# Manual precision surface grinder

**Who needs it, and why**
- Toolrooms and repair shops finish dies, gauges and fixtures flat. They want the feel of hand feeds for single pieces, and a table that also traverses under power for long jobs.

**Work**
- Steel plates 400 x 130 mm, ground over the whole face in one setting; up to 200 mm high and 50 kg.
- Flat within 0.01 mm.
- Steel work is held from below, with no clamps over its face.
- Depth set in steps of 0.015 mm or less, cross feed in steps of 0.03 mm or less.
- No more than 50 N of hand force at any handwheel.
- Powered table: adjustable speed, up to at least 15 m/min, reversing by itself. The hand crank must stand still meanwhile.

**Safety**
- Wheel and table drives stop if the work is no longer held.
- Nothing restarts by itself after a power loss.
- The wheel is enclosed except toward the work.

**Fits with**
- Stock wheels 178 x 12.7 mm, bore 31.75 mm, marked for 35 m/s. A new wheel runs at 28 m/s or more.
- The shop's clamps for 14 mm T-slots.
- An extraction hose of 90 mm bore.
- The customer's own lamp, up to 1 kg, on an M6 bolt.
- 480 V, three-phase, 60 Hz.

**Place**
- A bay 2.0 m wide, 1.3 m deep and 2.2 m high, with every axis at its limits and the lamp stowed.
- 600 kg at most, filled.
- Dry grinding: abrasive dust settles on everything.

**Making**
- 60 a year, in a small machine-tool works.
- Skilled fitters are available. The volume carries no dies or hard moulds.

**Design reasoning**

**What the work asks of the travels**

A 400 mm plate needs run-out at both ends, so the table travels 483 mm: 41 mm past each end. Across, the wheel's middle must go 65 + 6.4 = 71 mm from the centre line to leave a 130 mm plate; 160 mm of travel gives 80. The head travels 305 mm, which puts a new wheel 229 mm above the chuck. At 1.1 kW and 3450 rpm the spindle gives 3.05 N m, or 34 N at the rim of a 178 wheel. The forces are small, so straightness and play decide the design.

**1. The work moves in plan, the wheel only in height**

A travelling column would let the table run straight on the base. But the cross ways would then lie up to 517 mm below the spindle, against 199 mm below the chuck's face, and their errors grow with that lever. So the column is bolted and dowelled to the base, and saddle and table carry the work.

**2. Scraped vee and flat ways, with sprung keeps**

Ball rails would need less fitting, but their rolling elements can print on the ground face, and grit ruins them. Plain iron ways suit the fitters we have. Weight holds the table down.

The saddle needs more. At the end of the stroke, table, chuck and work (about 150 kg) hang 71 mm outside one cross way: 10.7 kg m, against 8.8 from a 52 kg saddle. By weight alone it would tip. Two bronze keeps therefore reach under the base's rails. Each has two disc-spring stacks of 660 N, and rocks on its heel: 1320 x 7.5 / 21.5 = 460 N at the lip, with no play.

**3. A rack for the hand, oil for the long jobs**

A motor and ball screw could drive the table, but it would need reversing electronics, and would drag on the hand crank. A double-rod cylinder runs equally fast both ways, and idles when its ends are joined.

- Bore 25 and rod 12 leave 378 mm². At 7 l/min that gives 18.5 m/min; at 14 bar, 529 N.
- Two dogs throw the reversing valve, and a throttle sets the speed.
- The piston ends its stroke in 9 mm oil cushions.
- By hand, a 19-tooth pinion of module 1.5 moves the table 89.5 mm a turn. At full speed it would spin the crank at about 200 rpm. So the oil that starts the table also pushes the pinion 18 mm out of mesh: 170 mm² x 1.4 N/mm² = 240 N.

**4. Raising the head without crossing the spindle**

A turning screw with its nut in the head would have to pass through the spindle. Here the nut turns in the column's cap, and the screw rises from the head into a tube. This sets the machine's height, 1937 mm.

The screw's lead is 2.54 mm. Turned directly, a dial of 100 marks would read 0.025 mm, which fails. Crossed helical gears of 12 and 24 teeth halve it to 0.0127 mm. The lead angle is about 2.6 degrees, so the thread holds the head by friction.

The head slides on box ways inside the column. Its motor hangs behind the screw and its wheel in front, so they partly balance.

**5. A direct-driven cartridge**

A belt would allow other speeds, but adds side load and vibration. Direct drive gives 0.178 x π x 57.5 = 32 m/s, under the wheel's 35. The 76.2 mm cartridge holds preloaded bearing pairs, 7006 in front and 7005 behind; the rear pair floats as the spindle warms. A 1:4 taper lets each wheel stay on its own adapter. The wheel is drawn worn to 140 mm.

**6. A magnet that can report its hold**

A permanent chuck needs no supply, but only a switch on its lever could tell the control that it is off. This one has nine coils in series at 24 V, under a face of 457 x 152 mm. An undercurrent relay in its lead stops both motors and bars their start. Reversed current releases the work. The contactors hold themselves, so they stay open after a power loss.

**7. Keeping grit out and oil in**

Eight sliding steel leaves close the column's slots, the table covers its own ways, and felt wipes the cross ways at the rear. A small pump oils the table's ways and the elevating gears; oil from the ways settles in a pan before it returns to the sump.

**8. The stand and what hangs on it**

A cabinet of 3 mm sheet under a 6 mm top keeps electrics in the right pedestal and hydraulics in the left, on four levelling feet. The dust hood hangs on three rods and ends in a 90 mm collar. A folding tube arm offers a 6.2 mm eye for the lamp.

**How it is made**

- Base, column, saddle, table: full-mould iron castings, since foam patterns need no hard tooling; milled, then scraped.
- Spindle housing and cap: iron, sand cast round cores.
- Hood, guard, handwheels, hose cover: sand-cast A356, with draft and rounded corners.
- Cabinet, covers, tank: laser-cut sheet, folded at an inside radius of one thickness.
- Spindle, feed screws, shafts: 42CrMo4, turned, nitrided, ground.
- Valve block: iron bar, drilled; milled channels in its underside are closed by a gasket.
- Chuck: mild steel bar, milled and ground; coils wound and potted.
- Bought: motors, pumps, bearings, seals, relief valve, switchgear, wheel, hinge, feet, screws.

**Order of assembly**

1. Weld and paint the cabinet; fit hydraulic unit and switchgear.
2. Bolt down the base; add oil pump, cross nut and column.
3. Insert the spindle housing; fit gib, screw with its cross pin, then the keep plates, which cover the pin; add nut and cap, and close the covers.
4. Lay on the saddle; fit cross screw, hand drive, cylinder and valves.
5. Lower the table, tie the piston rod to it, and mount the chuck.
6. Slide in the finished cartridge from behind; add hood, guard, wheel, guard cover and lamp arm.
7. Close the cabinet, then grind the chuck's face in place.

**Check against the brief**

- Plate 400 x 130, 200 high: met, 229 mm under a new wheel. The dust hood slides 200 mm up a leaning rod, which lifts it 185 mm, and then hangs about 208 mm above the chuck; a slide of 180 mm would leave only 190. For such work it must be locked on the boom's front flat, since on the rear one it would run into the raised guard. Its mouth then stands about 55 mm in front of the wheel's plane, and catches less dust. The back rail stands 7 mm above the chuck, so it comes off for thinner work ground over the full width.
- Work of 50 kg: met; at the stroke's end it leaves about 20 N m to tip the saddle, and one keep holds 460 N x 0.32 m = 147 N m.
- Flat within 0.01: to be tested.
- Held from below: met in layout, pull to be tested. I estimate 95 N/cm² on work 50 mm wide, but 50 along the back rail and 20 over the full width.
- Steps: met, 0.0127 mm where 0.015 is allowed, and 0.0254 where 0.03 is.
- Hand force: to be tested. For the table, 150 kg x 9.81 x 0.15 x 1.2 for the vee = 265 N, x 14.25 / 95 = 40 N. The cylinder's seals and oil drag as well; if they take more than 68 N at the table, its handwheel has to grow. The cross feed needs about (202 kg x 9.81 x 0.15 x 1.2 + 4 x 460 N x 0.15) x 1.8 mm / 66 mm = 17 N. At the elevating handle, 50 N gives 6.6 N m at the nut, or 3.7 kN of lift before friction in gears and ways, far above the head's weight.
- Powered table: 18.5 m/min by calculation, to be tested; slower with cold oil. Crank at rest: missed; the 240 N needs full pressure, which a light table on an open throttle may not build up. Cold return oil may push on the throw-out with about 60 N. The detent's spring presses with 36 N on a 45 degree flank, so it holds the pinion in only with the help of friction: to be tried with cold oil. A sequence valve must keep oil from the cylinder until the pinion is out, and the run valve, when shut, must drain the throw-out, or the crank can't be pushed in again; room and oilways for both have to be worked out in the valve block, and the sequence valve's setting has to be tested.
- Stop on lost hold: met in the circuit for a loss of the chuck's current; work that slips under full current isn't sensed, and the buyer has yet to be asked whether watching the current is enough. After a supply failure it's missed: the spindle has no brake, so the wheel coasts while the magnet is dead. A 24 V battery must feed the chuck until the wheel stands, and both motors must stop as soon as it takes over; its size follows from the run-down, to be measured.
- No restart: met for every motor; missed for the magnet, which comes back on with the supply. Its feed needs a relay that holds itself.
- Wheel enclosed: met in shape, except on the right, where the guard's own wall ends about 14 mm below the axis and has to be drawn down as far as the cover. A 3 mm steel cover on the guard's two lugs closes its front down to 46 mm below the axis, and a turned cap, welded to the cover, hides the nose nut. The cover comes off to change the wheel, and must be fitted again before grinding. For a burst wheel it's missed: the cover, the guard's 5 mm aluminium wall and the screws of both have to be worked out.
- Wheel: met, 32 m/s when new. A 203 mm wheel would run at 36.7 m/s and needs a higher marking, so the guard keeps it out: its inside radius of 95 mm passes 89 and stops 101.5.
- T-slot: the clamps fit with the chuck off the table, but grinding with them is missed: the motors then start only while the chuck stays connected and switched on. A locked switch must bridge the relay for clamped work, and with it cut the chuck off from supply and battery; turning it must stop both motors. Its circuit has to be worked out together with the battery's.
- Hose, supply: met; the collar is 90 mm outside, and both motors are rated for 480 V, three-phase, at 60 Hz speeds.
- Lamp of 1 kg: to be tested; friction washers hold the joints.
- Bay: met; about 1.74 m wide, 1.16 m deep, 1.94 m high, within 2.0 x 1.3 x 2.2.
- Mass: met, 507 kg with oil, under the 600.
- Dust: leaves, table and felt shield the ways in layout; how well they keep grit out has to be tried in dry grinding.

One more point is open: the hydraulics have no cooler. At low table speed most of 1.4 N/mm² x 117 cm³/s = 163 W heats the tank. Its heat balance has to be worked out before release; if the oil would pass the 60 °C that its hoses are rated for, a cooler or a larger tank must go in.

The model below doesn't have the sequence valve, the throw-out's drain, the battery, the locked switch or the self-holding relay for the magnet. I hold back its release until it has all five, until the guard's wall is drawn down on the right, and until the tank's heat balance, and the guard and its cover for a burst wheel, are worked out.

design.py (build123d, millimetres) builds the pieces and their assembly, and ends with product, the parts list, where each made piece names the folder of its shop programs. Its other words: bodies: what moves as one, the first standing still; joins: how the copies of a body hold; joints: a tree, each at 0 in the pose drawn; after: joints that move first; stops: copies that meet at the end of a range; couples: gears, screws, belts and cables; followers: pushed along until they touch; order: each copy with the way it comes from, and how far; show: about six seconds of the product at work; along: threaded on before the wire is fixed; pushed: stays until it is moved on; in_place: wound, tied or threaded where it sits; carries: the load of its use; yearly: how many are made in a year; spec: the ratings, loads, sizes and flows of such a product; turn: leaves its place by turning; drives: what moves each axis; tools: tool points with their payload; harnesses: wires and cables with their ends, holds and runs, cut to length; fills: oil, gas, sand, potting or vacuum in a vessel, not drawn; tolerances: datums, sizes and fits that matter, by piece. Part 1 of 9:

FILE: design.py
"""Precision surface grinder, 6 x 18 in: hand feeds on three axes, and a table that can also run on oil."""

import math
from functools import cache

from build123d import *


ADD, CUT, KEEP = Mode.ADD, Mode.SUBTRACT, Mode.INTERSECT
RIGHT, LEFT, BACK, FRONT, UP, DOWN = (1, 0, 0), (-1, 0, 0), (0, 1, 0), (0, -1, 0), (0, 0, 1), (0, 0, -1)
SIDES = (-1, 1)
STANDING = (Align.CENTER, Align.CENTER, Align.MIN)
FLIP = Rot(180, 0, 0)
CLEARANCE = {3: 3.4, 4: 4.5, 5: 5.5, 6: 6.6, 8: 9, 10: 11, 12: 13.5}
WASHER_M6, WASHER_M12 = (6.4, 12, 1.6), (13, 24, 2.5)
CLINCH_HOLE = {4: 5.4, 5: 6.4, 6: 8.7}
GLUE_PLAY = 0.06  # in a round seat, for retaining compound
PIN_GRIP, IRON_GRIP = 0.02, 0.01  # a pressed pin's hole is reamed under size: in steel, and in cast iron
CAST_FILLET, EDGE_BREAK = 3, 0.3
SPOT_FACE, SPOT_DEEP = 12, 2  # through the skin of a light casting, under a screw's head


def seat(point, way):
    """A place whose z points along way: a screw's head lies on that side, its hole on the other."""
    return Plane(point, x_dir=BACK if way[0] else RIGHT, z_dir=way).location


def circle_of(count, diameter, z, start=45):
    return [Rot(0, 0, start + k * 360 / count) * Pos(diameter / 2, 0, z) for k in range(count)]


def corners_of(us, vs, r=0):
    return [(us[0], vs[0], r), (us[1], vs[0], r), (us[1], vs[1], r), (us[0], vs[1], r)]


def both(half, middle=0):
    return (middle - half, middle + half)


# ---------------------------------------------------------------- sizes: cabinet (from the floor, under the top's front edge)
SHEET, TOP_PLATE, COVER = 3, 6, 2
CABINET_HALF, CABINET_BACK, CABINET_FOOT, CABINET_TOP = 508, 632, 15, 780
NOSE_Y, NOSE_Z, TOE_Y = -155, 562, -12
KNEE_HALF, TOP_FRONT = 203, 2.5
INSIDE_HALF, WALL_X, FLOOR_Z, CEILING_Z = CABINET_HALF - SHEET, KNEE_HALF + SHEET, CABINET_FOOT + SHEET, CABINET_TOP - TOP_PLATE
BACK_Y = CABINET_BACK - 2 * SHEET
PEDESTAL_X, PEDESTAL_HALF = (INSIDE_HALF + WALL_X) / 2, (INSIDE_HALF - WALL_X) / 2
FRONT_LINE = [(0, CABINET_TOP), (NOSE_Y, NOSE_Z), (TOE_Y, CABINET_FOOT)]
KNEE_Y = 162
KNEE_LINE = [(TOP_FRONT, CEILING_Z), (TOP_FRONT, 756), (KNEE_Y, 452), (KNEE_Y, 152), (-10, 106), (-10, 82)]
FEET = [(s * 465, y) for s in SIDES for y in (35, 588)]
FOOT_PAD, BAR_THICK, BAR_WIDE, BAR_END = 16, 12, 50, 35
SPARE_HOLE, SPARE_HOLE_D = Pos(420, 77, CABINET_TOP), 28
CHUCK_GLAND = Pos(312, 395, CABINET_TOP)
BACK_GLANDS = [seat((x, BACK_Y + SHEET, z), BACK) for x, z in ((280, 480), (246, 50))]  # spindle motor and supply
PUMP_GLANDS = [seat((s * KNEE_HALF, 580, z), (-s, 0, 0)) for s, z in zip(SIDES, (360, 80))]
HOSE_GLANDS = [seat((-WALL_X, y, 500), LEFT) for y in (165, 215)]  # return and pressure
WALL_GLANDS, GLAND_HOLE = [*BACK_GLANDS, *PUMP_GLANDS, *HOSE_GLANDS], 16.5
OIL_CABLE_GLAND = seat((KNEE_HALF, 540, 115), LEFT)
OPENING_Y, OPENING_Z = (42, 585), (50, 740)
OPENING_MID = (sum(OPENING_Y) / 2, sum(OPENING_Z) / 2)
DOOR_GAP, REBATE, SEAL = 2, 10, 1.5
HINGE_LONG, HINGE_LEAF, HINGE_KNUCKLE, HINGE_PIN, HINGE_ROLL, HINGE_SHEET = 680, 20, 7.5, 4.5, 20, 1.5
HINGE = Pos(CABINET_HALF + HINGE_KNUCKLE / 2, OPENING_Y[1] - DOOR_GAP / 2, OPENING_MID[1])
HINGE_SCREWS = [[seat((HINGE_SHEET - HINGE_KNUCKLE / 2, s * 14, 160 * k), RIGHT) for k in range(-2, 3)] for s in SIDES]  # door, cabinet
LATCHES = [seat((CABINET_HALF, 64, z), RIGHT) for z in (78, 696)]
ISOLATOR_Y, ISOLATOR_Z = 204, 578
ISOLATOR = seat((CABINET_HALF, ISOLATOR_Y, ISOLATOR_Z), RIGHT)
WARNING_PLATE = seat((CABINET_HALF, 198, 440), RIGHT)
DOOR_RIBS = [seat((CABINET_HALF - COVER, OPENING_MID[0], z), LEFT) for z in (230, 490)]
SIDE_COVER_LAP = 20
SIDE_COVER_SCREWS = [seat((-CABINET_HALF - COVER, y, z), LEFT) for y in (OPENING_Y[0] - 10, OPENING_Y[1] + 10) for z in (80, 395, 710)]

# the pedestals' slopes: x across, y up the slope from its top edge
SLOPE = Pos(0, 0, CABINET_TOP) * Rot(math.degrees(math.atan2(CABINET_TOP - NOSE_Z, -NOSE_Y)), 0, 0)
LEFT_SLOPE, RIGHT_SLOPE = (Pos(s * PEDESTAL_X, 0, 0) * SLOPE for s in SIDES)
WINDOW, WINDOW_Y = (217, 197), -131.5
PANEL_SCREWS = [Pos(s * 120, WINDOW_Y + t * 105.5, 0) for s in SIDES for t in SIDES]
BUTTON_PITCH, BUTTON_ROWS, BUTTON_STROKE = 71, (-80, -155), 3
TWIN_BUTTONS = [Pos(-BUTTON_PITCH, BUTTON_ROWS[0], -SHEET), Pos(BUTTON_PITCH, BUTTON_ROWS[1], -SHEET)]  # spindle, hydraulics
ON_BUTTON, STOP_BUTTON = Pos(0, BUTTON_ROWS[0], -SHEET), Pos(BUTTON_PITCH, BUTTON_ROWS[0], -SHEET)
BUTTONS = [*TWIN_BUTTONS, ON_BUTTON, STOP_BUTTON]
TWIN_OFFSET = 8.25
LEGEND_PLATES = [button * Pos(0, 26, 0) for button in BUTTONS]
CHUCK_SWITCH = Pos(-56, -180, -SHEET)
BUTTON_DEEP, SWITCH_DEEP = 45, 40
BUTTON_CLAMPS, SWITCH_CLAMPS = circle_of(4, 12, -BUTTON_DEEP), circle_of(6, 10, -SWITCH_DEEP, 0)  # where their wires go in
OVAL_PLATE = Pos(-21, -238, 0)
OVAL_SCREWS = [OVAL_PLATE * Pos(s * 26, 0, 1) for s in SIDES]

# switchgear on a plate in the right pedestal: x to the rear, y up
PLATE_BOSS, GEAR_PLATE_THICK = 10, 5
GEAR_PLATE = seat((WALL_X + PLATE_BOSS + GEAR_PLATE_THICK, 0, 0), RIGHT)
GEAR_PLATE_X, GEAR_PLATE_Y = (90, 555), (240, 700)
GEAR_PLATE_SCREWS = [Pos(x, y, 0) for x in (160, 540) for y in (252, 688)]
RAIL_X, RAIL_LONG, RAIL_HIGH, RAIL_ROWS = 282, 280, 7.5, (ISOLATOR_Z, 420, 280)
RAILS = [Pos(RAIL_X, y, 0) for y in RAIL_ROWS]
RAIL_SCREWS = [Pos(s * 130, 0, 1) for s in SIDES]
BREAKER_X, FUSE_X, CONTACTOR_X, OVERLOAD_X, RELAY_X = 279, (329, 354, 379, 404), (179, 279), (229, 329), 379
# units on the rails: width, height, depth, height of the front, depth of the shoulders, terminals in a row
ISOLATOR_CASE, BREAKER, FUSE_HOLDER = (54, 80, 68, 45, 50, 3), (53.4, 85, 68, 45, 44, 3), (17.5, 80, 58, 45, 40, 1)
CONTACTOR, OVERLOAD, TERMINAL, END_STOP = (45, 58, 73, 35, 51, 5), (45, 76, 70, 45, 48, 4), (6.2, 47.7, 42, 18, 36, 1), (8, 44, 30, 30, 24, 0)
CHUCK_RELAY = (36, 58, 65, 35, 48, 4)
TERMINAL_PITCH, ENTRY_HIGH = 6.3, 30
TERMINAL_X = [220 + TERMINAL_PITCH * k for k in range(18)]
TERMINAL_GROUPS = {"supply": range(0, 4), "pump": range(4, 8), "oil": range(8, 11), "chuck": range(11, 14), "spindle": range(14, 18)}  # each ends in its earth
EARTH_TERMINAL_X = [TERMINAL_X[ways[-1]] for ways in TERMINAL_GROUPS.values()]
LINE_TERMINAL_X = [x for x in TERMINAL_X if x not in EARTH_TERMINAL_X]
END_STOP_X = [x + s * (TERMINAL[0] + END_STOP[0]) / 2 for s, x in zip(SIDES, (TERMINAL_X[0], TERMINAL_X[-1]))]
TRANSFORMER, TRANSFORMER_STRIP = Pos(479, RAIL_ROWS[0], 0), (40, 88, 5)  # its terminals: width, height over both rows, ways
TRANSFORMER_SCREWS = [Pos(s * 32, t * 40, 2) for s in SIDES for t in SIDES]
RECTIFIER, RECTIFIER_SIZE, BOARD, BOARD_POST = Pos(490, RAIL_ROWS[1], 0), (120, 80), 1.6, 10
RECTIFIER_HOLES = [Pos(s * 55, t * 35, 0) for s in SIDES for t in SIDES]
RECTIFIER_BLOCKS = {"J1": Pos(39, 33), "J2": Pos(-11, -33), "J3": Pos(39, -33)}  # 29 V, chuck switch, chuck
DUCT_WIDE, DUCT_DEEP, DUCT_WALL, DUCT_SLOT, DUCT_PITCH, DUCT_ROWS = 30, 80, 1.5, 14, 25, (660, 497, 343)
DUCT_SLOT_X = [ISOLATOR_Y + DUCT_PITCH * k for k in range(-2, 14)]
DUCT_X = (DUCT_SLOT_X[0] - DUCT_PITCH / 2, DUCT_SLOT_X[-1] + DUCT_PITCH / 2)
TRUNK_WIDE, TRUNK_Y = 40, (DUCT_ROWS[2] - 20, DUCT_ROWS[0] + 20)
TRUNK_X = DUCT_X[0] - TRUNK_WIDE / 2 - 2
DUCTS, TRUNK = [Pos(0, y, 0) for y in DUCT_ROWS], Pos(TRUNK_X, 0, 0) * Rot(0, 0, 90)
DUCT_INSET = 40
DUCT_SCREWS = [duct * Pos(x, 0, DUCT_WALL) for duct, span in (*[(d, DUCT_X) for d in DUCTS], (TRUNK, TRUNK_Y))
               for x in (span[0] + DUCT_INSET, span[1] - DUCT_INSET)]
LUG, TOOTHED_WASHER = 1, (5.3, 10, 0.6)  # a ring terminal and a washer under each earth screw or nut
EARTH_SCREW = Pos(TRUNK_X, 262, 0)
STUD_FLANGE = 2
EARTH_STUDS = [seat(point, way) * Pos(0, 0, STUD_FLANGE)  # cabinet, and both ends of the door's bond
               for point, way in (((WALL_X, 70, 320), RIGHT), ((440, BACK_Y, 400), FRONT), ((CABINET_HALF - COVER, 545, 400), LEFT))]
PANEL_STUD = Pos(-120, WINDOW_Y, -SHEET) * FLIP
EARTH_JOINTS = [p * Pos(0, 0, LUG) for p in (*EARTH_STUDS, RIGHT_SLOPE * PANEL_STUD * Pos(0, 0, SHEET), GEAR_PLATE * EARTH_SCREW)]
TIE_BAR_HALF, TIE_BAR_WIDE, TIE_BAR_HIGH, TIE_PITCH = 75, 20, 35, 23
TIE_BARS = [seat((WALL_X, 276, 180), RIGHT), *[seat((303, BACK_Y, z), FRONT) for z in (580, 220)], seat((WALL_X, 50, 670), RIGHT) * Rot(0, 0, 90)]

# hydraulic unit in the left pedestal, from the middle of the tank's underside
TANK_LEG = 40  # air passes under the tank, and its drain stands above the opening's sill
TANK = Pos(-PEDESTAL_X, 315, FLOOR_Z + TANK_LEG)
TANK_HALF, TANK_END, TANK_HIGH, TANK_FLANGE, LID = 122, 190, 190, 22, 6
TANK_SCREWS = [Pos(s * 80, t * (TANK_END + 17), SHEET - TANK_LEG) for s in SIDES for t in SIDES]
LID_GASKET, LID_GAP = 2.4, WASHER_M6[2]  # the lid is drawn down on washers that lie in the gasket
LID_TOP = TANK_HIGH + LID_GAP + LID
LID_SCREWS = [Pos(s * (TANK_HALF + 13), t * 150, LID_TOP) for s in SIDES for t in SIDES]
BELL_D, BELL_HIGH, BELL_FLANGE = 120, 78, 10
BELL_RIM, BELL_NECK, BELL_NECK_Z, BELL_FLOOR = 172, (50, 64), (-66, -15.5), 5  # the neck between the two flanges: inside and outside
BELL_DRAFT = math.tan(math.radians(2))
BELL = Pos(0, 80, LID_TOP + BELL_FLANGE)
BELL_SCREWS = circle_of(4, 156, 0)
BELL_WINDOW, BELL_WINDOW_D = seat((0, BELL_D / 2, -58), BACK), 10  # for the key of the pump hub's set screw
PUMP_MOTOR_CIRCLE, PUMP_MOTOR_SPIGOT, PUMP_MOTOR_SHAFT = 85, 70, (14, 30)  # IEC 71 B14
PUMP_MOTOR_SCREWS = [p * FLIP for p in circle_of(4, PUMP_MOTOR_CIRCLE, -BELL_FLANGE)]
PUMP = Pos(0, 0, -BELL_HIGH) * Rot(0, 0, 225)
PUMP_INLET, PUMP_OUTLET = (seat((-10.5, s * 28, -55), (0, s, 0)) for s in SIDES)
SUCTION_WAY = 13  # the strainer's bore
PUMP_MOTOR_OUTLET = seat((0, 112, 97), BACK)
PUMP_SPIGOT, PUMP_FLANGE, PUMP_SHAFT = 25.4, 14, (10, 29)  # group 1 gear pump
PUMP_HOLES = [(x, s * 26.2) for x in (26.2, -45.7) for s in SIDES]
PUMP_SCREWS = [Pos(x, y, -PUMP_FLANGE) * FLIP for x, y in PUMP_HOLES]
RELIEF_BLOCK, RETURN_FILTER, FILLER = Pos(55, -50, LID_TOP), Pos(50, -135, LID_TOP), Pos(-60, -130, LID_TOP)
FILTER_SIZE = (76, 120, 160)  # across, high, pipe
# the pump's oil rises through the relief block; a branch leads to the gauge and to the valve's nose, and what the valve spills falls back down a pipe
RELIEF_X, RELIEF_SIDE, RELIEF_HIGH, RELIEF_WAY = (-68, 16), 20, 50, 8
RELIEF_INLET, RELIEF_OUTLET, RELIEF_DRAIN = FLIP, Pos(0, 0, RELIEF_HIGH), Pos(RELIEF_X[0] + 15, 0, 0) * FLIP
RELIEF_VALVE, GAUGE = seat((RELIEF_X[0], 0, RELIEF_HIGH / 2), LEFT), Pos(-30, 0, RELIEF_HIGH) * Rot(0, 0, -90)
CAVITY_THREAD, CAVITY_PITCH, CAVITY_STEP, CAVITY_NOSE = (19.05, 16), 1.588, (17.5, 19), (12.7, 29)  # cartridge cavity size 8, 3/4-16 UNF: across, deep
RELIEF_SCREWS = [Pos(-15, s * 13, RELIEF_HIGH) for s in SIDES]
GAUGE_HOLE = 14
PRESSURE_GAUGE_D = 62  # outside diameter of the case
PRESSURE_GAUGE_DEPTH = 27.5  # depth of the case
PRESSURE_GAUGE_TD = 13.16  # thread diameter
PRESSURE_GAUGE_PITCH = 1.337  # thread pitch
PRESSURE_GAUGE_TL = 13  # length of the stud with its tip
PRESSURE_GAUGE_TIP = 2  # length of the tip that centres the washer
PRESSURE_GAUGE_TIPD = 5  # diameter of the tip
PRESSURE_GAUGE_SW = 14  # across the spanner flats
PRESSURE_GAUGE_C = 40.5  # height of the dial's middle above the thread's shoulder
PRESSURE_GAUGE_A = 9.5  # from the thread's axis to the back of the case
PRESSURE_GAUGE_REST = 135  # pointer at zero, anticlockwise from the top
BAFFLE_Y, BAFFLE_HIGH, TANK_BOSS = -90, 120, 12
TANK_BOSSES = [seat((-TANK_HALF, y, z), LEFT) for y, z in ((-40, 150), (-140, 28))]  # level glass and drain
G_EIGHTH, G_QUARTER, G_HALF = 9.73, 13.16, 20.96
COUPLING_D, COUPLING_HUB, COUPLING_GAP = 40, 25, 16  # jaw coupling 19
PUMP_MOTOR = TANK * BELL
PUMP_COUPLING = PUMP_MOTOR * Pos(0, 0, -PUMP_MOTOR_SHAFT[1] - COUPLING_GAP)
OTHER_HUB = Pos(0, 0, COUPLING_GAP) * FLIP
HUB_SCREW, HUB_SCREW_LONG = seat((0, 0, -12), BACK), 8  # from the shaft's axis; its tip bears on the key
PUMP_HUB_SCREWS = [PUMP_COUPLING * hub * HUB_SCREW * Pos(0, 0, key + HUB_SCREW_LONG) for hub, key in ((OTHER_HUB, 9), (Location(), 6))]

TABLE_STROKE, TABLE_OFFSET = 483, 44
TABLE_RANGE = (-TABLE_STROKE / 2 - TABLE_OFFSET, TABLE_STROKE / 2 - TABLE_OFFSET)
CROSS_RANGE = (-39, 121)
HEAD_RANGE = (-116, 189)
FEED_D, FEED_LEAD = 19.05, 2.54  # 3/4-10 Acme
VEE_HALF = 16  # 90 degree vees
PORT_DEEP, PLUG_HOLE = 11.5, 8.5  # tapped for a fitting, and for the plug of a drilling

# ---------------------------------------------------------------- sizes: base (from the cabinet's top)
BASE = Pos(0, 0, CABINET_TOP)
BASE_HALF, BASE_Y, BASE_FACE, BASE_DECK, BASE_HIGH, BASE_WALL = 195, (42, 595), 50, 125, 140, 12
CROSS_WAY_X, RAIL_INNER = 170, 146
NICHE_X, NICHE_HALF, NICHE_Z = 159, 23, (16, 118)
BASE_BOLT_X, BASE_BOLT_Y = 178, (92, 545)
BASE_BOLTS = [Pos(s * BASE_BOLT_X, y, NICHE_Z[0]) for s in SIDES for y in BASE_BOLT_Y]
BASE_LIFTING_HOLES = [Pos(s * 122, 345, BASE_DECK) for s in SIDES]  # for eye bolts M12
SUMP_HALF, SUMP_Y, SUMP_LAP, SUMP_PAD = 78, (180, 370), 20, BASE_WALL + 8
WELL_X, WELL_Y = (-RAIL_INNER, -102), (76, 305)  # the hoses' dry way down
SUMP_SCREWS = [Pos(s * (SUMP_HALF + 11), y, BASE_DECK + COVER) for s in SIDES for y in SUMP_Y]
OIL_PUMP = Pos(-40, 290, SUMP_PAD)
OIL_PUMP_SCREWS = [Pos(0, s * 42, 4) for s in SIDES]
OIL_PUMP_OUTLET = Rot(0, 0, 30) * seat((26, 0, 68), RIGHT)  # for its cable
SUMP_GLAND = Pos(42, 337, 56)  # on a standpipe, above the oil
TOP_GROMMET, TOP_GROMMET_HOLE = BASE * Pos(SUMP_GLAND.position.X, SUMP_GLAND.position.Y, -TOP_PLATE / 2), 20
SUMP_DRAIN = seat((0, BASE_Y[1] + 2, BASE_WALL + 7), BACK)
SUMP_GLASS = seat((60, BASE_Y[1] + 2, 51), BACK)  # oil is poured into the deck's pan until it stands in the middle of this
HOSE_COVER_X, HOSE_COVER_Y = 196, (262, 528)
HOSE_COVER_ROOT, HOSE_COVER_SLANT = BASE_HIGH - 18, 41
HOSE_COVER = Pos(HOSE_COVER_X, 0, HOSE_COVER_ROOT) * Rot(0, HOSE_COVER_SLANT, 0)  # x down its slope, z out of its face
HOSE_COVER_EDGE = [(-24, HOSE_COVER_Y[0]), (175, 272, 13), (119, 465, 18), (-24, HOSE_COVER_Y[1] + 12)]
HOSE_COVER_WALL, HOSE_COVER_RIM, HOSE_COVER_RIM_Z = 6, 6.5, (-10, 4)
HOSE_COVER_FRAME = [Vector(134, 338), Vector(50, 350), Vector(20, 418), Vector(106, 428)]  # the line of its ribs, which ends in a boss
HOSE_COVER_RIBS = [*zip(HOSE_COVER_FRAME, HOSE_COVER_FRAME[1:]), ((3 * HOSE_COVER_FRAME[0] + HOSE_COVER_FRAME[1]) / 4, HOSE_COVER_FRAME[-1])]
HOSE_COVER_RIB, HOSE_COVER_BOSS = (10, 3.5), (18, 4.5)  # across, high
HOSE_COVER_FOOT = 4  # under its screws' spot faces
HOSE_COVER_SCREWS = [seat((HOSE_COVER_X + HOSE_COVER_FOOT, y, 131), RIGHT) for y in (310, 480)]

# ---------------------------------------------------------------- sizes: saddle (from the cross ways, under the table's centre line)
SADDLE_Y = 159
SADDLE = BASE * Pos(0, SADDLE_Y, BASE_HIGH)
BEAM_HALF, BEAM_SIDE, BEAM_Z, WAY_Z = 366, 101, (20, 68), 76
BEAM_LEFT = -339  # leaves 28 for fingers to the table's end wall and the rod's bracket
FLAT_WAY_Y, VEE_WAY_Y = (-77, -47), 66
TROUGH_HALF, TROUGH_END, TROUGH_Z, PAN_Z, NUT_ROOM_Z = 41, 315, 34, 31, 24
LIFTING_HOLES = [Pos(s * CROSS_WAY_X, -22, PAN_Z) for s in SIDES]  # for eye bolts M12
EAR_X, EAR_Y, EAR_Z, APRON_Y, APRON_TOP = (147, 200), 287, (16, 27), -259, 65
APRON_SLOPE = (APRON_TOP - EAR_Z[1]) / (EAR_Y - BEAM_SIDE)
CROSS_WAY_HALF, CROSS_WAY_SIDE = 170, 20
# With the table at the end of its stroke, a keep holds the saddle's light side down. It rocks on its heel, and disc springs press its lip up with 460 N,
# so that there is no play to lift through. From the inner face of the base's rail, x into it. All
SADDLE_KEEPS, KEEP_GROOVE, KEEP_GROOVE_Z = [Pos(s * RAIL_INNER, 70, 0) * Rot(0, 0, 90 - 90 * s) for s in SIDES], 7, (-13, -7)
SADDLE_KEEP_X, SADDLE_KEEP_HALF, SADDLE_KEEP_Z = (-20, -2), 25, (KEEP_GROOVE_Z[0] + 0.5, 14)
SADDLE_KEEP_SCREWS = [seat((sum(SADDLE_KEEP_X) / 2, s * 15, SADDLE_KEEP_Z[0] + 7), DOWN) for s in SIDES]
KEEP_SPRING, KEEP_HEEL, KEEP_RELIEF, KEEP_LEAD = (6.2, 12.5, 3.1), 3, 0.3, 1  # four discs, 4 high when free
OIL_CUP = Pos(45, -178, 53)
CROSS_X, CROSS_Z, CROSS_FACE = 40, 9, -272
CROSS_FEED = seat((CROSS_X, CROSS_FACE, CROSS_Z), FRONT)
CROSS_NUT_Y, CROSS_NUT_LONG, CROSS_NUT_FOOT = 115, 50, 10
CROSS_NUT = Pos(CROSS_X, CROSS_NUT_Y, BASE_DECK)
CROSS_NUT_AXIS = BASE_HIGH + CROSS_Z - BASE_DECK
CROSS_NUT_OILER, CROSS_NUT_WELL = Pos(0, 0, CROSS_NUT_AXIS + 12), (16, 14)  # the well's width, and half its straight length
CROSS_NUT_SCREWS = [Pos(s * 24, 0, CROSS_NUT_FOOT) for s in SIDES]
CROSS_NUT_KEYHOLES = [Pos(CROSS_X + p.position.X, -31, TROUGH_Z) for p in CROSS_NUT_SCREWS]  # the nut is tightened once its screw has lined it up
CROSS_COLLAR = SADDLE_Y + CROSS_FACE - (CROSS_NUT_Y - CROSS_NUT_LONG / 2 - CROSS_RANGE[1])
CROSS_END = SADDLE_Y + CROSS_FACE - (CROSS_NUT_Y + CROSS_NUT_LONG / 2 - CROSS_RANGE[0])

# cross and elevating feeds share their bearings and handwheel: z outward from the bearing boss
FEED_BEARING = (15, 32, 9)  # 6002
FEED_BEARINGS = [Pos(0, 0, -k * FEED_BEARING[2]) for k in (2, 1)]
FEED_BOSS, FEED_SEAT, RETAINER = 56, 2 * FEED_BEARING[2], 5
RETAINER_SCREWS = circle_of(3, 44, RETAINER, 90)
FEED_WHEEL_D, FEED_HUB, FEED_RIM_Z, FEED_RIM_BORE, FEED_BORE = 152.4, 27, (18, 34), 116, 12
FEED_KEY = seat((0, FEED_BORE / 2 - 2.5, 12), BACK) * Rot(0, 0, 90)
FEED_KEY_SIZE, FEED_KEYWAY, FEED_THREAD = (4, 20), FEED_BORE / 2 + 1.8, (FEED_HUB - 3, FEED_HUB + 13)
DIAL_BORE, DIAL_Z, DIAL_TICKS, INDEX_DEEP = 142, 8, 100, 0.3
TICK_CUTTER, TICK_DEEP, TICK_LONG = 1.5, 0.2, (4.5, 7)
TICK_CIRCLE = FEED_WHEEL_D + TICK_CUTTER - 2 * TICK_DEEP
FEED_PARTING, TABLE_PARTING = 15.5, 13
HANDLE_STUD, FEED_GRIP, TABLE_GRIP = 12, (62, 23), (82, 26)
FEED_HANDLE = Pos(66, 0, FEED_RIM_Z[1])
DIAL_LOCK = Rot(0, 0, 87) * Pos(65, 0, 0)
CROSS_WHEEL_TURN, ELEVATING_WHEEL_TURN, TABLE_WHEEL_TURN = -64, -105, -112
FEED_RACE, END_WASHER = 20.4, 4

# table hand drive: z outward from the saddle's face
GEAR_MODULE, PRESSURE_ANGLE, BACKLASH = 1.5, 20, 0.12
PINION_TEETH, PINION_Z, PINION_PULL = 19, (-78, -64), 18
PINION_X, PINION_HIGH = -242, 41
TABLE_FEED = seat((PINION_X, -BEAM_SIDE, PINION_HIGH), FRONT)
QUILL = SADDLE * TABLE_FEED
QUILL_D, QUILL_SPIGOT, QUILL_Z = 44, 34, (PINION_Z[1] + PINION_PULL, 208)
PINION_BUSH = (15, 21, 25)
PINION_BOSS = 52
QUILL_SCREW = seat((0, -QUILL_SPIGOT / 2 - 8, -20), FRONT)
DETENT_Z, DETENT_STROKE, DETENT_SLEEVE_Z = 180, 1.5, 148
DETENT_GROOVE = (-2.1, -1, 0.7, 2.6)  # its corners, from the ball: the steep flank keeps the pinion in mesh against the return oil
DETENT = seat((0, -PINION_BUSH[1] / 2 - 0.4, DETENT_Z), FRONT)
# The detent's sleeve is also a piston: as the run valve opens, oil behind it throws the pinion out of the rack, and holds it out with 240 N. All
QUILL_PORT, BUSH_RING, SLEEVE_RING, SLEEVE_RING_Z = seat((0, 1 - QUILL_D / 2, 89), FRONT), (18, 2.8), (14.3, 2.1), DETENT_SLEEVE_Z + 5.5  # recesses: across, deep
DETENT_RELIEF, DETENT_RELIEF_Z = 22, both(6.5, DETENT_Z)  # the sleeve's O-ring passes the detent's hole uncut
TABLE_WHEEL = Pos(0, 0, QUILL_Z[1]) * Rot(0, 0, TABLE_WHEEL_TURN)
TABLE_WHEEL_D, TABLE_RIM_BORE, TABLE_RIM_Z, TABLE_HUB, TABLE_HUB_DEEP = 212, 166, (12, 36), 44, 32
TABLE_HANDLE = Pos(95, 0, TABLE_RIM_Z[1])
NOTCH_ROOT, NOTCH_SLOPE = Pos(0, -2.5, 23), 30  # the screw leans, so that drill and key pass the rim
TABLE_WHEEL_SCREW = NOTCH_ROOT * Rot(-NOTCH_SLOPE, 0, 0) * seat((0, -12, -4), FRONT)
TABLE_WHEEL_SPOT = TABLE_WHEEL_SCREW * Pos(0, 0, 6)

# table cylinder in the saddle's trough: the tube is caught between two heads, and the piston ends its stroke on them. All
ROD_Y, ROD_HIGH, ROD_D, ROD_PLAY, CYLINDER_BORE, CYLINDER_D, PISTON = 11, 20, 12, 0.08, 25, 35, 25
CYLINDER, LENGTHWISE = Pos(0, ROD_Y, TROUGH_Z + ROD_HIGH), seat((0, 0, 0), RIGHT)
CYLINDER_HALF, CYLINDER_END, CYLINDER_SIDE, CYLINDER_SOCKET = (TABLE_STROKE + PISTON) / 2, 46, 22, (32, 14)
CYLINDER_HEAD = (CYLINDER_HALF - CYLINDER_SOCKET[1], CYLINDER_HALF + CYLINDER_END)
CYLINDER_MOUTHS, CYLINDER_PORTS = ([seat((s * CYLINDER_HEAD[0], y, z), (-s, 0, 0)) for s in SIDES] for y, z in ((0, 0), (-25, -12)))
CYLINDER_DRILLINGS, CYLINDER_OILWAY = [seat((s * (CYLINDER_HALF + 13), CYLINDER_SIDE, -9.5), BACK) for s in SIDES], (30, 48)  # from the port, from the plug
CYLINDER_SCREWS = [Pos(s * (CYLINDER_HALF + 23), t * 16, ROD_HIGH) for s in SIDES for t in SIDES]
CYLINDER_DOWELS, CYLINDER_DOWEL = [Pos(s * (CYLINDER_HALF + 34), -24, -ROD_HIGH) for s in SIDES], (6, 16)  # they take the cushion's thrust
CYLINDER_RING_Z, CUSHION, CUSHION_ROOM = CYLINDER_HALF - 6, 10, (18, 16)
ROD_SPIGOT, ROD_STUD, ROD_STUD_HOLE = 3, 12, 19.5
ROD_ROOT, PISTON_ENDS = PISTON / 2 + CUSHION - ROD_SPIGOT, [side * Pos(0, 0, PISTON / 2 + CUSHION) for side in (FLIP, Location())]
ROD_FLATS, ROD_FLATS_Z = 10, (ROD_ROOT + 4, ROD_ROOT + 12)  # they stay short of the seal
ROD_GLANDS = [seat((s * CYLINDER_HEAD[1], 0, 0), (s, 0, 0)) for s in SIDES]
ROD_GLAND_Z, ROD_GLAND_THREAD, ROD_GLAND_HOLE, ROD_GLAND_FLATS = (-18, 8), (24, 1.5, 0, -11), 14, 27
ROD_SEAL, ROD_SEAL_DEEP, ROD_WIPER = (20, 5), 24, (18, 4)  # across, high
TAIL_END = TABLE_STROKE / 2 + CYLINDER_HEAD[1] + ROD_GLAND_Z[1] + 6.5

# valve block, from the middle of its seat
VALVE_HALF, VALVE_SIDE, VALVE_HIGH, VALVE_EDGE = 77, 49, 67, 1.5
VALVE_X, VALVE_Y, VALVE_Z = -71, -190, 24
VALVE = Pos(VALVE_X, VALVE_Y, VALVE_Z)
VALVE_BLOCK = SADDLE * VALVE
VALVE_SEAT, VALVE_GASKET, VALVE_GAP = 16, 0.8, 0.7
VALVE_RECESS = [(VALVE_X + s * (VALVE_HALF + 2), y, 6) for s in SIDES for y in (-EAR_Y - 10, VALVE_Y + VALVE_SIDE + 2)[::s]]
VALVE_SCREWS = [seat((x, y, -VALVE_SEAT), DOWN) for x, y in ((-28, -38), (55, -32), (-32, 27), (55, 34))]
VALVE_SWING, PLUG_D, PLUG_DEEP, PLUG_NECK, PLUG_PLAY, GLAND_HIGH, HUB_HIGH = 90, 20, 46, 14, 0.3, 8, 23
RUN_X, PILOT_X, PLUG_RING_Z = -40, 42, -6
RUN_VALVE = Pos(RUN_X, 0, VALVE_HIGH) * Rot(0, 0, -121)  # x: the middle of the lever's swing
# Each dog has a finger at its own height. A dog that runs on pushes its finger aside, and so brings the other into the second dog's way
FINGER_SPREAD, UPPER_FINGER_D, UPPER_FINGER_FOOT = 32, 5, 7.5  # the lower finger, behind the hub
UPPER_FINGER = Rot(0, 0, -FINGER_SPREAD) * seat((0, 0, 7), RIGHT)
REVERSING_VALVE = Pos(PILOT_X, 0, VALVE_HIGH) * Rot(0, 0, 90 + FINGER_SPREAD / 2)
VALVES = [RUN_VALVE, REVERSING_VALVE]
FINGER_TURN = -12
FINGER_RANGE = (-VALVE_SWING / 2 - FINGER_TURN, VALVE_SWING / 2 - FINGER_TURN)
RUN_PLUG, REVERSING_PLUG = RUN_VALVE * Rot(0, 0, VALVE_SWING / 2), REVERSING_VALVE * Rot(0, 0, FINGER_TURN)
KNOB_THREAD, PLUG_FLAT, PLUG_WEB, LOWER_FINGER, LEVER_PLAY = 8, 10, 7, 74, 0.06
LEVER_D, LEVER_FOOT, LEVER_Z, RUN_LEVER, FINGER = 7, -14, 20, 89, 78
PLUG_TOP, PLUGS = LEVER_Z + HUB_HIGH / 2, [RUN_PLUG, REVERSING_PLUG]
HUBS, LEVERS = ([plug * place for plug in PLUGS] for place in (Pos(0, 0, LEVER_Z), seat((0, 0, LEVER_Z), RIGHT)))
GLAND_SCREWS = circle_of(2, 42, GLAND_HIGH - 4.5, 90)
STOP_PIN, STOP_PIN_R, STOP_SLOT, STOP_SLOT_DEEP = (4, 12), 11.25, 5, 5.5  # a pin under the hub runs in a slot of the gland
STOP_PIN_SEAT = Pos(STOP_PIN_R, 0, 7 - HUB_HIGH / 2) * FLIP
STOP_SLOT_ANGLE = VALVE_SWING / 2 - math.degrees((STOP_SLOT - STOP_PIN[0]) / 2 / STOP_PIN_R)
THROTTLE_X, GAUGE_X, GAUGE_Z, SPOOL_Z = -54, 31, 24, 44
THROTTLE, VALVE_CAP, BLEED_SCREW, GAUGE_PLUG = (seat((x, -VALVE_SIDE, z), FRONT) for x, z in ((THROTTLE_X, SPOOL_Z), (0, SPOOL_Z), (52, 48), (GAUGE_X, GAUGE_Z)))
BLEED_SEAL, BLEED_LIP = (8.25, 11, 1), (6.7, 0.15)  # its steel ring; its lip's bore, and how far the lip stands out
THROTTLE_LIFT, THROTTLE_PITCH, THROTTLE_SEAT, STEM_D, STEM_RING_Z = 4, 1, 24, 6, 5
THROTTLE_KNOB_SCREW = seat((0, -STEM_D / 2 - 10, 22), FRONT)
BONNET_Z, BONNET_FLATS, NEEDLE_THREAD = (-12, 7), 36, (-12, -3)
FACE_RINGS, FACE_RING_DEEP, VALVE_CAP_DEEP, VALVE_CAP_FLATS = [(THROTTLE, 21), (VALVE_CAP, 31)], 1.55, 13, 38

# Oil passes the run plug to the spool's middle and on to the reversing plug, which sends it behind one end of the spool or the other.
# The spool feeds one end of the cylinder and lets the other out through the throttle. Shut, the run plug joins both ends,
# and lets the pump's oil straight back to the tank. Behind the run plug, a branch leads to the handwheel's throw-out. All
OILWAY, RISER, PILOT_WAY, GALLERY, BYPASS_Z, PORT_Z, PILOT_Y = 5, 6, 4.5, 10, 28, 17, 35.5
SPOOL_D, SPOOL_HALF, SPOOL_LAND, SPOOL_PLUG_LONG = 11, 34, 2, 10
SPOOL_GROOVE = 2 * GALLERY - RISER / 2  # in mid stroke the outer lands just shut both outlets
RUN_PLUG_PORTS = [Rot(0, 0, VALVE_SWING) * RUN_PLUG.inverse() * seat((RUN_X, 0, SPOOL_Z), RIGHT),  # feeds the spool when the lever is over
                  RUN_PLUG.inverse() * seat((RUN_X, 0, BYPASS_Z), BACK)]  # joins the cylinder's ends for hand feed
RUN_PLUG_DUMP = RUN_PLUG.inverse() * seat((RUN_X - PLUG_D / 2, 0, SPOOL_Z), LEFT)  # unloads the pump
THROW_OUT_X, THROW_OUT_HOSE, ELBOW_OUTLET = -11, 4, seat((0, 0, 6.5), RIGHT)
THROW_OUT_PORT = seat((THROW_OUT_X, 0, -VALVE_SEAT), DOWN) * Rot(0, 0, 90)
THROW_OUT_FITTINGS = [VALVE_BLOCK * THROW_OUT_PORT, QUILL * QUILL_PORT * Rot(0, 0, 90)]  # their hose loops forward, clear of the base
SPOOL, SPOOL_PLUG = (seat((0, y, SPOOL_Z), BACK) for y in (-GALLERY / 2, VALVE_SIDE))
PORT_X, INLET_X, DRAIN_X, PORT_Y = {"T": -65, "P": -44, "A": -20, "B": 18}, -56, 62, 34
PORTS = {name: (seat((PORT_X[name], VALVE_SIDE, PORT_Z), BACK), d, VALVE_SIDE - y + 3)
         for name, d, y in (("T", G_QUARTER, PORT_Y), ("P", G_QUARTER, PORT_Y), ("A", G_EIGHTH, -GALLERY), ("B", G_EIGHTH, GALLERY))}
CROSS_DRILLINGS = [*[(seat((s * VALVE_HALF, 0, SPOOL_Z), (s, 0, 0)), OILWAY, VALVE_HALF - 2) for s in SIDES],
                   *[(seat((VALVE_HALF, s * PILOT_Y, SPOOL_Z), RIGHT), OILWAY, VALVE_HALF - 2) for s in SIDES],
                   *[(seat((-VALVE_HALF, s * GALLERY, BYPASS_Z), LEFT), OILWAY, VALVE_HALF + 3) for s in SIDES],
                   (seat((PILOT_X, VALVE_SIDE, SPOOL_Z), BACK), PILOT_WAY, VALVE_SIDE + PILOT_Y + 0.5),
                   (seat((RUN_X, VALVE_SIDE, SPOOL_Z), BACK), OILWAY, VALVE_SIDE + 3 * GALLERY)]
RISERS = [*[(0, k * GALLERY, SPOOL_Z) for k in (-2, -1, 1, 2)], (INLET_X, 0, SPOOL_Z + 1),  # they carry the pump's whole flow
          *[(THROTTLE_X, -k * GALLERY, SPOOL_Z + 3) for k in (2, 3)], (RUN_X, -3 * GALLERY, SPOOL_Z + 3),
          (PORT_X["T"], PORT_Y, PORT_Z), (PORT_X["P"], PORT_Y, PORT_Z), (PORT_X["A"], -GALLERY, PORT_Z), (PORT_X["B"], GALLERY, PORT_Z)]
PILOT_RISERS = [(DRAIN_X, 0, SPOOL_Z + 1), (GAUGE_X, -2 * GALLERY, GAUGE_Z + 1), (THROW_OUT_X, 0, SPOOL_Z + 1)]
CHANNELS = [[(PORT_X["P"], PORT_Y), (PORT_X["P"], 12), (INLET_X, 0)], [(PORT_X["A"], -GALLERY), (0, -GALLERY)], [(PORT_X["B"], GALLERY), (0, GALLERY)],
            [(0, 2 * GALLERY), (DRAIN_X, 2 * GALLERY), (DRAIN_X, -2 * GALLERY), (THROTTLE_X, -2 * GALLERY)],
            [(RUN_X, -3 * GALLERY), (-67, -3 * GALLERY), (-67, 20), (PORT_X["T"], PORT_Y)]]
HOSE_D, BRANCH_D, FITTING, HOSE_PITCH = 10, 8, 16, PORT_X["P"] - PORT_X["T"]
SUPPLY_FITTINGS = [VALVE_BLOCK * PORTS[name][0] for name in "PT"]
BRANCH_WAYS = [VALVE * PORTS[name][0] for name in "AB"]
BRANCH_FITTINGS = [*[SADDLE * p for p in BRANCH_WAYS], *[SADDLE * CYLINDER * p for p in CYLINDER_PORTS]]
HOSE_CLAMP = Pos(VALVE_X + PORT_X["P"], -28, -8)  # from under the pressure hose
HOSE_GRIPS = [Pos(x, 0, 4) for x in (-HOSE_PITCH, 0)]
HOSE_CLAMP_SCREWS = [seat((x, 0, 7), DOWN) for x in (22, 38)]
HOSE_CLIP, CLIP_BAND = Pos(110, -15, TROUGH_Z), 0.8
HOSE_CLIP_SCREW, HOSE_CLIP_EYE = Pos(0, -13, 2 * CLIP_BAND), seat((0, 0, BRANCH_D / 2 + CLIP_BAND), RIGHT)

# ---------------------------------------------------------------- sizes: table (from its middle, on the ways)
TABLE = SADDLE * Pos(TABLE_OFFSET, 0, WAY_Z)
TABLE_HALF, TABLE_SIDE, TABLE_END = 621, 109, 12
SKIRT_Z, UNDER_Z, GUTTER_Z, PAD_Z, RIM_Z = -4, 13, 24, 47, 50
RIM_END, PAD_HALF, WAYS_END = 363, 312, 500
T_SLOT = (14, 23, 9)  # T-slot 14: throat, head room wide and high; the table is lifted by eye bolts in the clamps' nuts
DOG_RAIL_X, DOG_RAIL_DEEP, DOG_RAIL_TOP, DOG_SLOT_Z = (-310, 288), 20, 29, 13
DOG_SLOT = (8, 4, 14, 7)  # throat and its depth, head room wide and deep
DOG_RAIL_SCREWS = [seat((x, -TABLE_SIDE + 15.5, DOG_SLOT_Z), FRONT) for x in (-236, -86, 64, 254)]
DOG_HALF, DOG_DEEP, DOG_NOSE, DOG_NOSE_Y = 11, 22, 34, (15, 25)
DOGS = [seat((x, -TABLE_SIDE, DOG_SLOT_Z), FRONT) for x in (-174, 204)]  # slid apart, they give the whole stroke
HIGH_NOSE_Y, DOG_NECK = (26.5, 33), 6  # the left dog passes over the lower finger
RACK_WIDE, RACK_HIGH, RACK_GAPS = 16, 20, range(-47, 66)
RACK_PITCH = math.pi * GEAR_MODULE
RACK = Pos(PINION_X - TABLE_OFFSET, -BEAM_SIDE - sum(PINION_Z) / 2, PINION_HIGH + GEAR_MODULE * PINION_TEETH / 2 - WAY_Z)
RACK_X = ((RACK_GAPS[0] - 0.5) * RACK_PITCH, (RACK_GAPS[-1] + 0.5) * RACK_PITCH)
RACK_SCREWS = [seat((k * RACK_PITCH, 0, 8), DOWN) for k in (-45, -9, 27, 63)]
ROD_Z, ROD_HALF, ROD_TIP = TROUGH_Z + ROD_HIGH - WAY_Z, TABLE_HALF - TABLE_END, TABLE_HALF + 11
PISTON_AT = TABLE * seat((0, ROD_Y, ROD_Z), RIGHT)
ROD_BRACKET, BRACKET_SEAT = Pos(TABLE_END / 2 - TABLE_HALF, 0, 0), (-TABLE_HALF - 1, 3 - ROD_HALF)
ROD_BRACKET_SCREWS = [seat((0, y, SKIRT_Z - 10), DOWN) for y in (-85, -20, 42)]
SHIELD_X, SHIELD_TOP = -585, 290
SHIELD_SCREWS = [Pos(-606, s * 85, RIM_Z + SHEET) for s in SIDES]

# electromagnetic chuck, from the middle of its underside
CHUCK_HALF, CHUCK_SIDE, CHUCK_SEAM, CHUCK_HIGH, CHUCK_TOE = 228.6, 76.2, 54, 76, 12
CHUCK, CHUCK_EDGE = Pos(0, 0, PAD_Z), 0.8
CHUCK_OUTLET = seat((CHUCK_HALF, 45, 41), RIGHT)
CHUCK_PLATE, CHUCK_PLATE_THICK = seat((0, -CHUCK_SIDE, 33), FRONT), 0.5
CHUCK_PLATE_PINS, PLATE_PIN = [Pos(s * 41, 0, CHUCK_PLATE_THICK) for s in SIDES], (2.5, 6)
CHUCK_CLAMPS = [Rot(0, 0, a) * Pos(258, 0, 0) for a in (180, 0)]
CLAMP_X, CLAMP_STEP, CLAMP_HALF, CLAMP_TOP = (-27, 48), 32, 32, 26
BACK_RAIL = 5
BACK_RAIL_SCREWS = [seat((s * 115, CHUCK_SIDE + BACK_RAIL, 65), BACK) for s in SIDES]
# Each pole stands on a core with its own coil. The flux crosses the work to the bars of the top on both sides, and returns straight down the ribs under them.
# It pulls 95 N/cm2 on work 50 wide, and 50 on a strip along the back rail. All
POLE, POLE_GAP, POLE_PITCH, POLE_COUNT = (20, 132), 3, 46, 9
CORE, CORE_CORNER, CHUCK_FLOOR, COIL_ROOM = (14, 100), 6, 18, 10
LINER, COIL_BUILD, COIL_TOP, COIL_TURNS = 1, 7.5, 52, 195
CORES = [Pos(POLE_PITCH * (k - (POLE_COUNT - 1) / 2), 0, 0) for k in range(POLE_COUNT)]
CHUCK_SCREWS = [seat((k * POLE_PITCH, s * 48, 7), DOWN) for k in (-3.5, -1.5, 1.5, 3.5) for s in SIDES]
TERMINAL_ROOM, TERMINAL_FLOOR = corners_of((196, 218), (-70, 58), 6), 28
SIDE_CHANNEL = 12  # the front one holds the coils' links, and both keep the poles' ends off the walls
SIDE_CHANNELS = [([(-198, s * 64), (end, s * 64)], floor) for s, end, floor in zip(SIDES, (210, 198), (TERMINAL_FLOOR, CHUCK_SEAM - 4))]
CHUCK_EARTH, EARTH_WASHER_M4 = Pos(210, 8, TERMINAL_FLOOR), (4.3, 8, 0.5)
COIL_ENDS = [Pos(s * (CORE[0] / 2 - CORE_CORNER), CORE_CORNER - CORE[1] / 2, 47) * Rot(0, 0, 20 * s - 90) * seat((CORE_CORNER + LINER + COIL_BUILD, 0, 0), RIGHT)
             for s in SIDES]

# ---------------------------------------------------------------- sizes: column (from the elevating screw's axis, on the base's deck)
COLUMN_ON_BASE = Pos(0, 485, BASE_DECK)
COLUMN = BASE * COLUMN_ON_BASE
COLUMN_HIGH, COLUMN_HALF, COLUMN_FRONT, COLUMN_REAR, BUTTRESS = 661, (142, 95), -81, 50, (97, 56)
COLUMN_WALL, COLUMN_FOOT = 12, 22
COLUMN_BOLTS = [Pos(s * x, y, COLUMN_FOOT) for x, y in ((52, -48), (62, 76)) for s in SIDES]
COLUMN_DOWELS = [Pos(x, y, COLUMN_FOOT) for x, y in ((-22, -48), (22, 76))]
WINDOW_HALF, WINDOW_CORNER, SLIDE_HALF, SLIDE_THICK = 68, 5, 52, 15
SPINDLE_Z, HEAD_HALF, SNOUT_D = 343, 103, 88
WINDOW_Z = (SPINDLE_Z + HEAD_RANGE[0] - HEAD_HALF, SPINDLE_Z + HEAD_RANGE[1] + HEAD_HALF)
COLUMN_FACES = [seat((0, COLUMN_FRONT, 0), FRONT), Rot(0, 0, 180) * seat((0, -COLUMN_REAR, 0), FRONT)]  # x across, y up
COVER_HALF, COVER_Y, SLOT_WIDE, SLOT_Y = 84, (24, 678), 90, (182, 583)
COVER_SCREWS = [Pos(s * 79.5, y, COVER) for s in SIDES for y in (60, 626)]
NAME_PLATE = Pos(0, 631, COVER)
LEAF, LEAF_PITCH, LEAF_HALF, LEAF_LEDGE, LEAF_BROW, LEAF_LAP = 0.8, 1, 74.5, 26, 82, 4
TRACK_HALF, TRACK_DEEP = LEAF_HALF + 0.3, 4 * LEAF_PITCH + 0.2
LEAF_SLOT_TOPS = [SLOT_Y[1] - k * (LEAF_BROW - LEAF_LAP) for k in (1, 2, 3)]  # outer, middle, inner
LEAF_LIFTS = [max(0, SPINDLE_Z + SNOUT_D / 2 - top) for top in LEAF_SLOT_TOPS]
LEAF_PLACES = [Pos(0, lift, -LEAF_PITCH * (k + 1)) for k, lift in enumerate([*LEAF_LIFTS, SPINDLE_Z])]
CAP_HIGH, CAP_ROOF, TUBE_BOSS = 46, 40, 52
CAP = Pos(0, 0, COLUMN_HIGH)
CAP_SCREWS = [Pos(s * 66, y, CAP_HIGH - 10) for s in SIDES for y in (-62, 32)]
CAP_DOWELS, CAP_DOWEL, CAP_DOWEL_DEEP = [Pos(42, -60), Pos(-42, 31)], 55, 12  # they keep the gears' centres
SIGHT_GLASS = seat((0, COLUMN_FRONT - 2, 31), FRONT)
TUBE_D, TUBE_Z = 28, (CAP_ROOF + 1, 369)
TUBE_WALL, TUBE_SEAT, TUBE_PLUG = 2, 27, (25, 10)
THRUST_BEARING, THRUST_BALL = (30, 47, 11), 6.35  # 51106
HELIX, WORM_TEETH, NUT_TEETH, HELICAL_FACE, GEAR_Z = 45, 12, 24, 14, 24  # crossed helical gears
GEAR_CENTRES = GEAR_MODULE * (WORM_TEETH + NUT_TEETH) / 2 / math.cos(math.radians(HELIX))
NUT_Z = (-24, CAP_ROOF - 0.25)
ELEVATING_FACE = 150
ELEVATING_FEED = seat((ELEVATING_FACE, -GEAR_CENTRES, GEAR_Z), RIGHT)
ELEVATING_INDEX = ELEVATING_FEED * Rot(0, 0, 180)
BRACKET_FACE = 0.5 - COLUMN_HALF[1]
TAIL_BUSH, TAIL_BUSH_Z = (12, 16, 20), -ELEVATING_FACE - 38
DRAG_SCREW = seat((FEED_D / 2 + 12, 0, -32), RIGHT)
TOP = COLUMN * CAP
FEEDS = [SADDLE * CROSS_FEED, TOP * ELEVATING_FEED]
FEED_WHEELS = [feed * Rot(0, 0, turn) for feed, turn in zip(FEEDS, (CROSS_WHEEL_TURN, ELEVATING_WHEEL_TURN))]

# spindle housing, from where the spindle crosses the elevating screw's axis
HEAD = COLUMN * Pos(0, 0, SPINDLE_Z)
SNOUT_Y, HEAD_FLANGE, HEAD_FRONT, SLIDE_PLAY = (-145, 54), 67, -37, 0.03
CARTRIDGE_D = 76.2  # 3 in cartridge seat
SNOUT_COLLAR, HEAD_RIB, HEAD_RIB_X, HEAD_RIB_Y = (96, -75), 12, 24, -69  # the cast boss, and the ribs that brace it
CARTRIDGE_SCREWS = [seat((CARTRIDGE_D / 2 + 6, y, 0), RIGHT) for y in (-130, -102)]
KEEP_Z, KEEP_HALF, KEEP_THICK = 68, 18, 12
KEEPS = [seat((0, SLIDE_THICK + SLIDE_PLAY, s * KEEP_Z), BACK) for s in SIDES]
KEEP_SCREWS = [Pos(s * 24, 0, KEEP_THICK) for s in SIDES]
GIB_THICK, GIB_TAPER, GIB_Z, GIB_LUG, GIB_GAP = 4, 1 / 96, (-93, 87), 8, 8  # 1/8 in to the foot
GIB_NOTCH = (-22, GIB_Z[1] - GIB_GAP, 6)
GIB_SCREW, GIB_JACK = (Pos(-36, y, GIB_Z[1] + GIB_LUG) for y in (7, -7))  # one draws it in, the other holds it back
SCREW_FOOT, SCREW_LONG = (16, 32), 370
SCREW_PIN = seat((0, SLIDE_THICK - 1, HEAD_HALF - 19), BACK)

# ---------------------------------------------------------------- sizes: way oil
# The pump draws through a fine filter. One outlet feeds the table's ways; the cross ways get what seeps down from the root of the table's vee, and the
# trough drains onto the cross screw. Gutters lead all this into a pan in the base's deck, where grit settles, and over a weir under the cover into the sump.
# The other outlet feeds two spouts in the cap: one over the pinion behind the sight glass, and one over the nut, whose gutter leads into the thread.
WAY_HOSE_D, OIL_GROOVE, OIL_GROOVE_DEEP, OIL_JET, OIL_CHANNEL = 6, 4, 1, 3, 6
OIL_INLET, OIL_OUTLETS = Rot(0, 0, -55) * seat((33, 0, 13), RIGHT), [seat((39, -6, 30), UP), seat((39, 15, 14), BACK)]
SUMP_PORT = Pos(60, 284, SUMP_PAD)
DECK_PAN_Z, GUTTER_Y, GUTTER_X = BASE_DECK - 5, (65, 395), CROSS_WAY_X + 16
COVER_EDGE = (SUMP_HALF + SUMP_LAP + 2, SUMP_Y[0] - SUMP_LAP - 2)
DECK_PAN = [(WELL_X[1] + 8, GUTTER_Y[0], 7), (RAIL_INNER, GUTTER_Y[0], 7), (RAIL_INNER, GUTTER_Y[1], 7), (COVER_EDGE[0], GUTTER_Y[1], 7), (*COVER_EDGE, 7),
            (WELL_X[1] + 8, COVER_EDGE[1], 7)]
CROSS_NUT_PAD = corners_of(both(35, CROSS_X), both(CROSS_NUT_LONG / 2 + 2, CROSS_NUT_Y), 2)
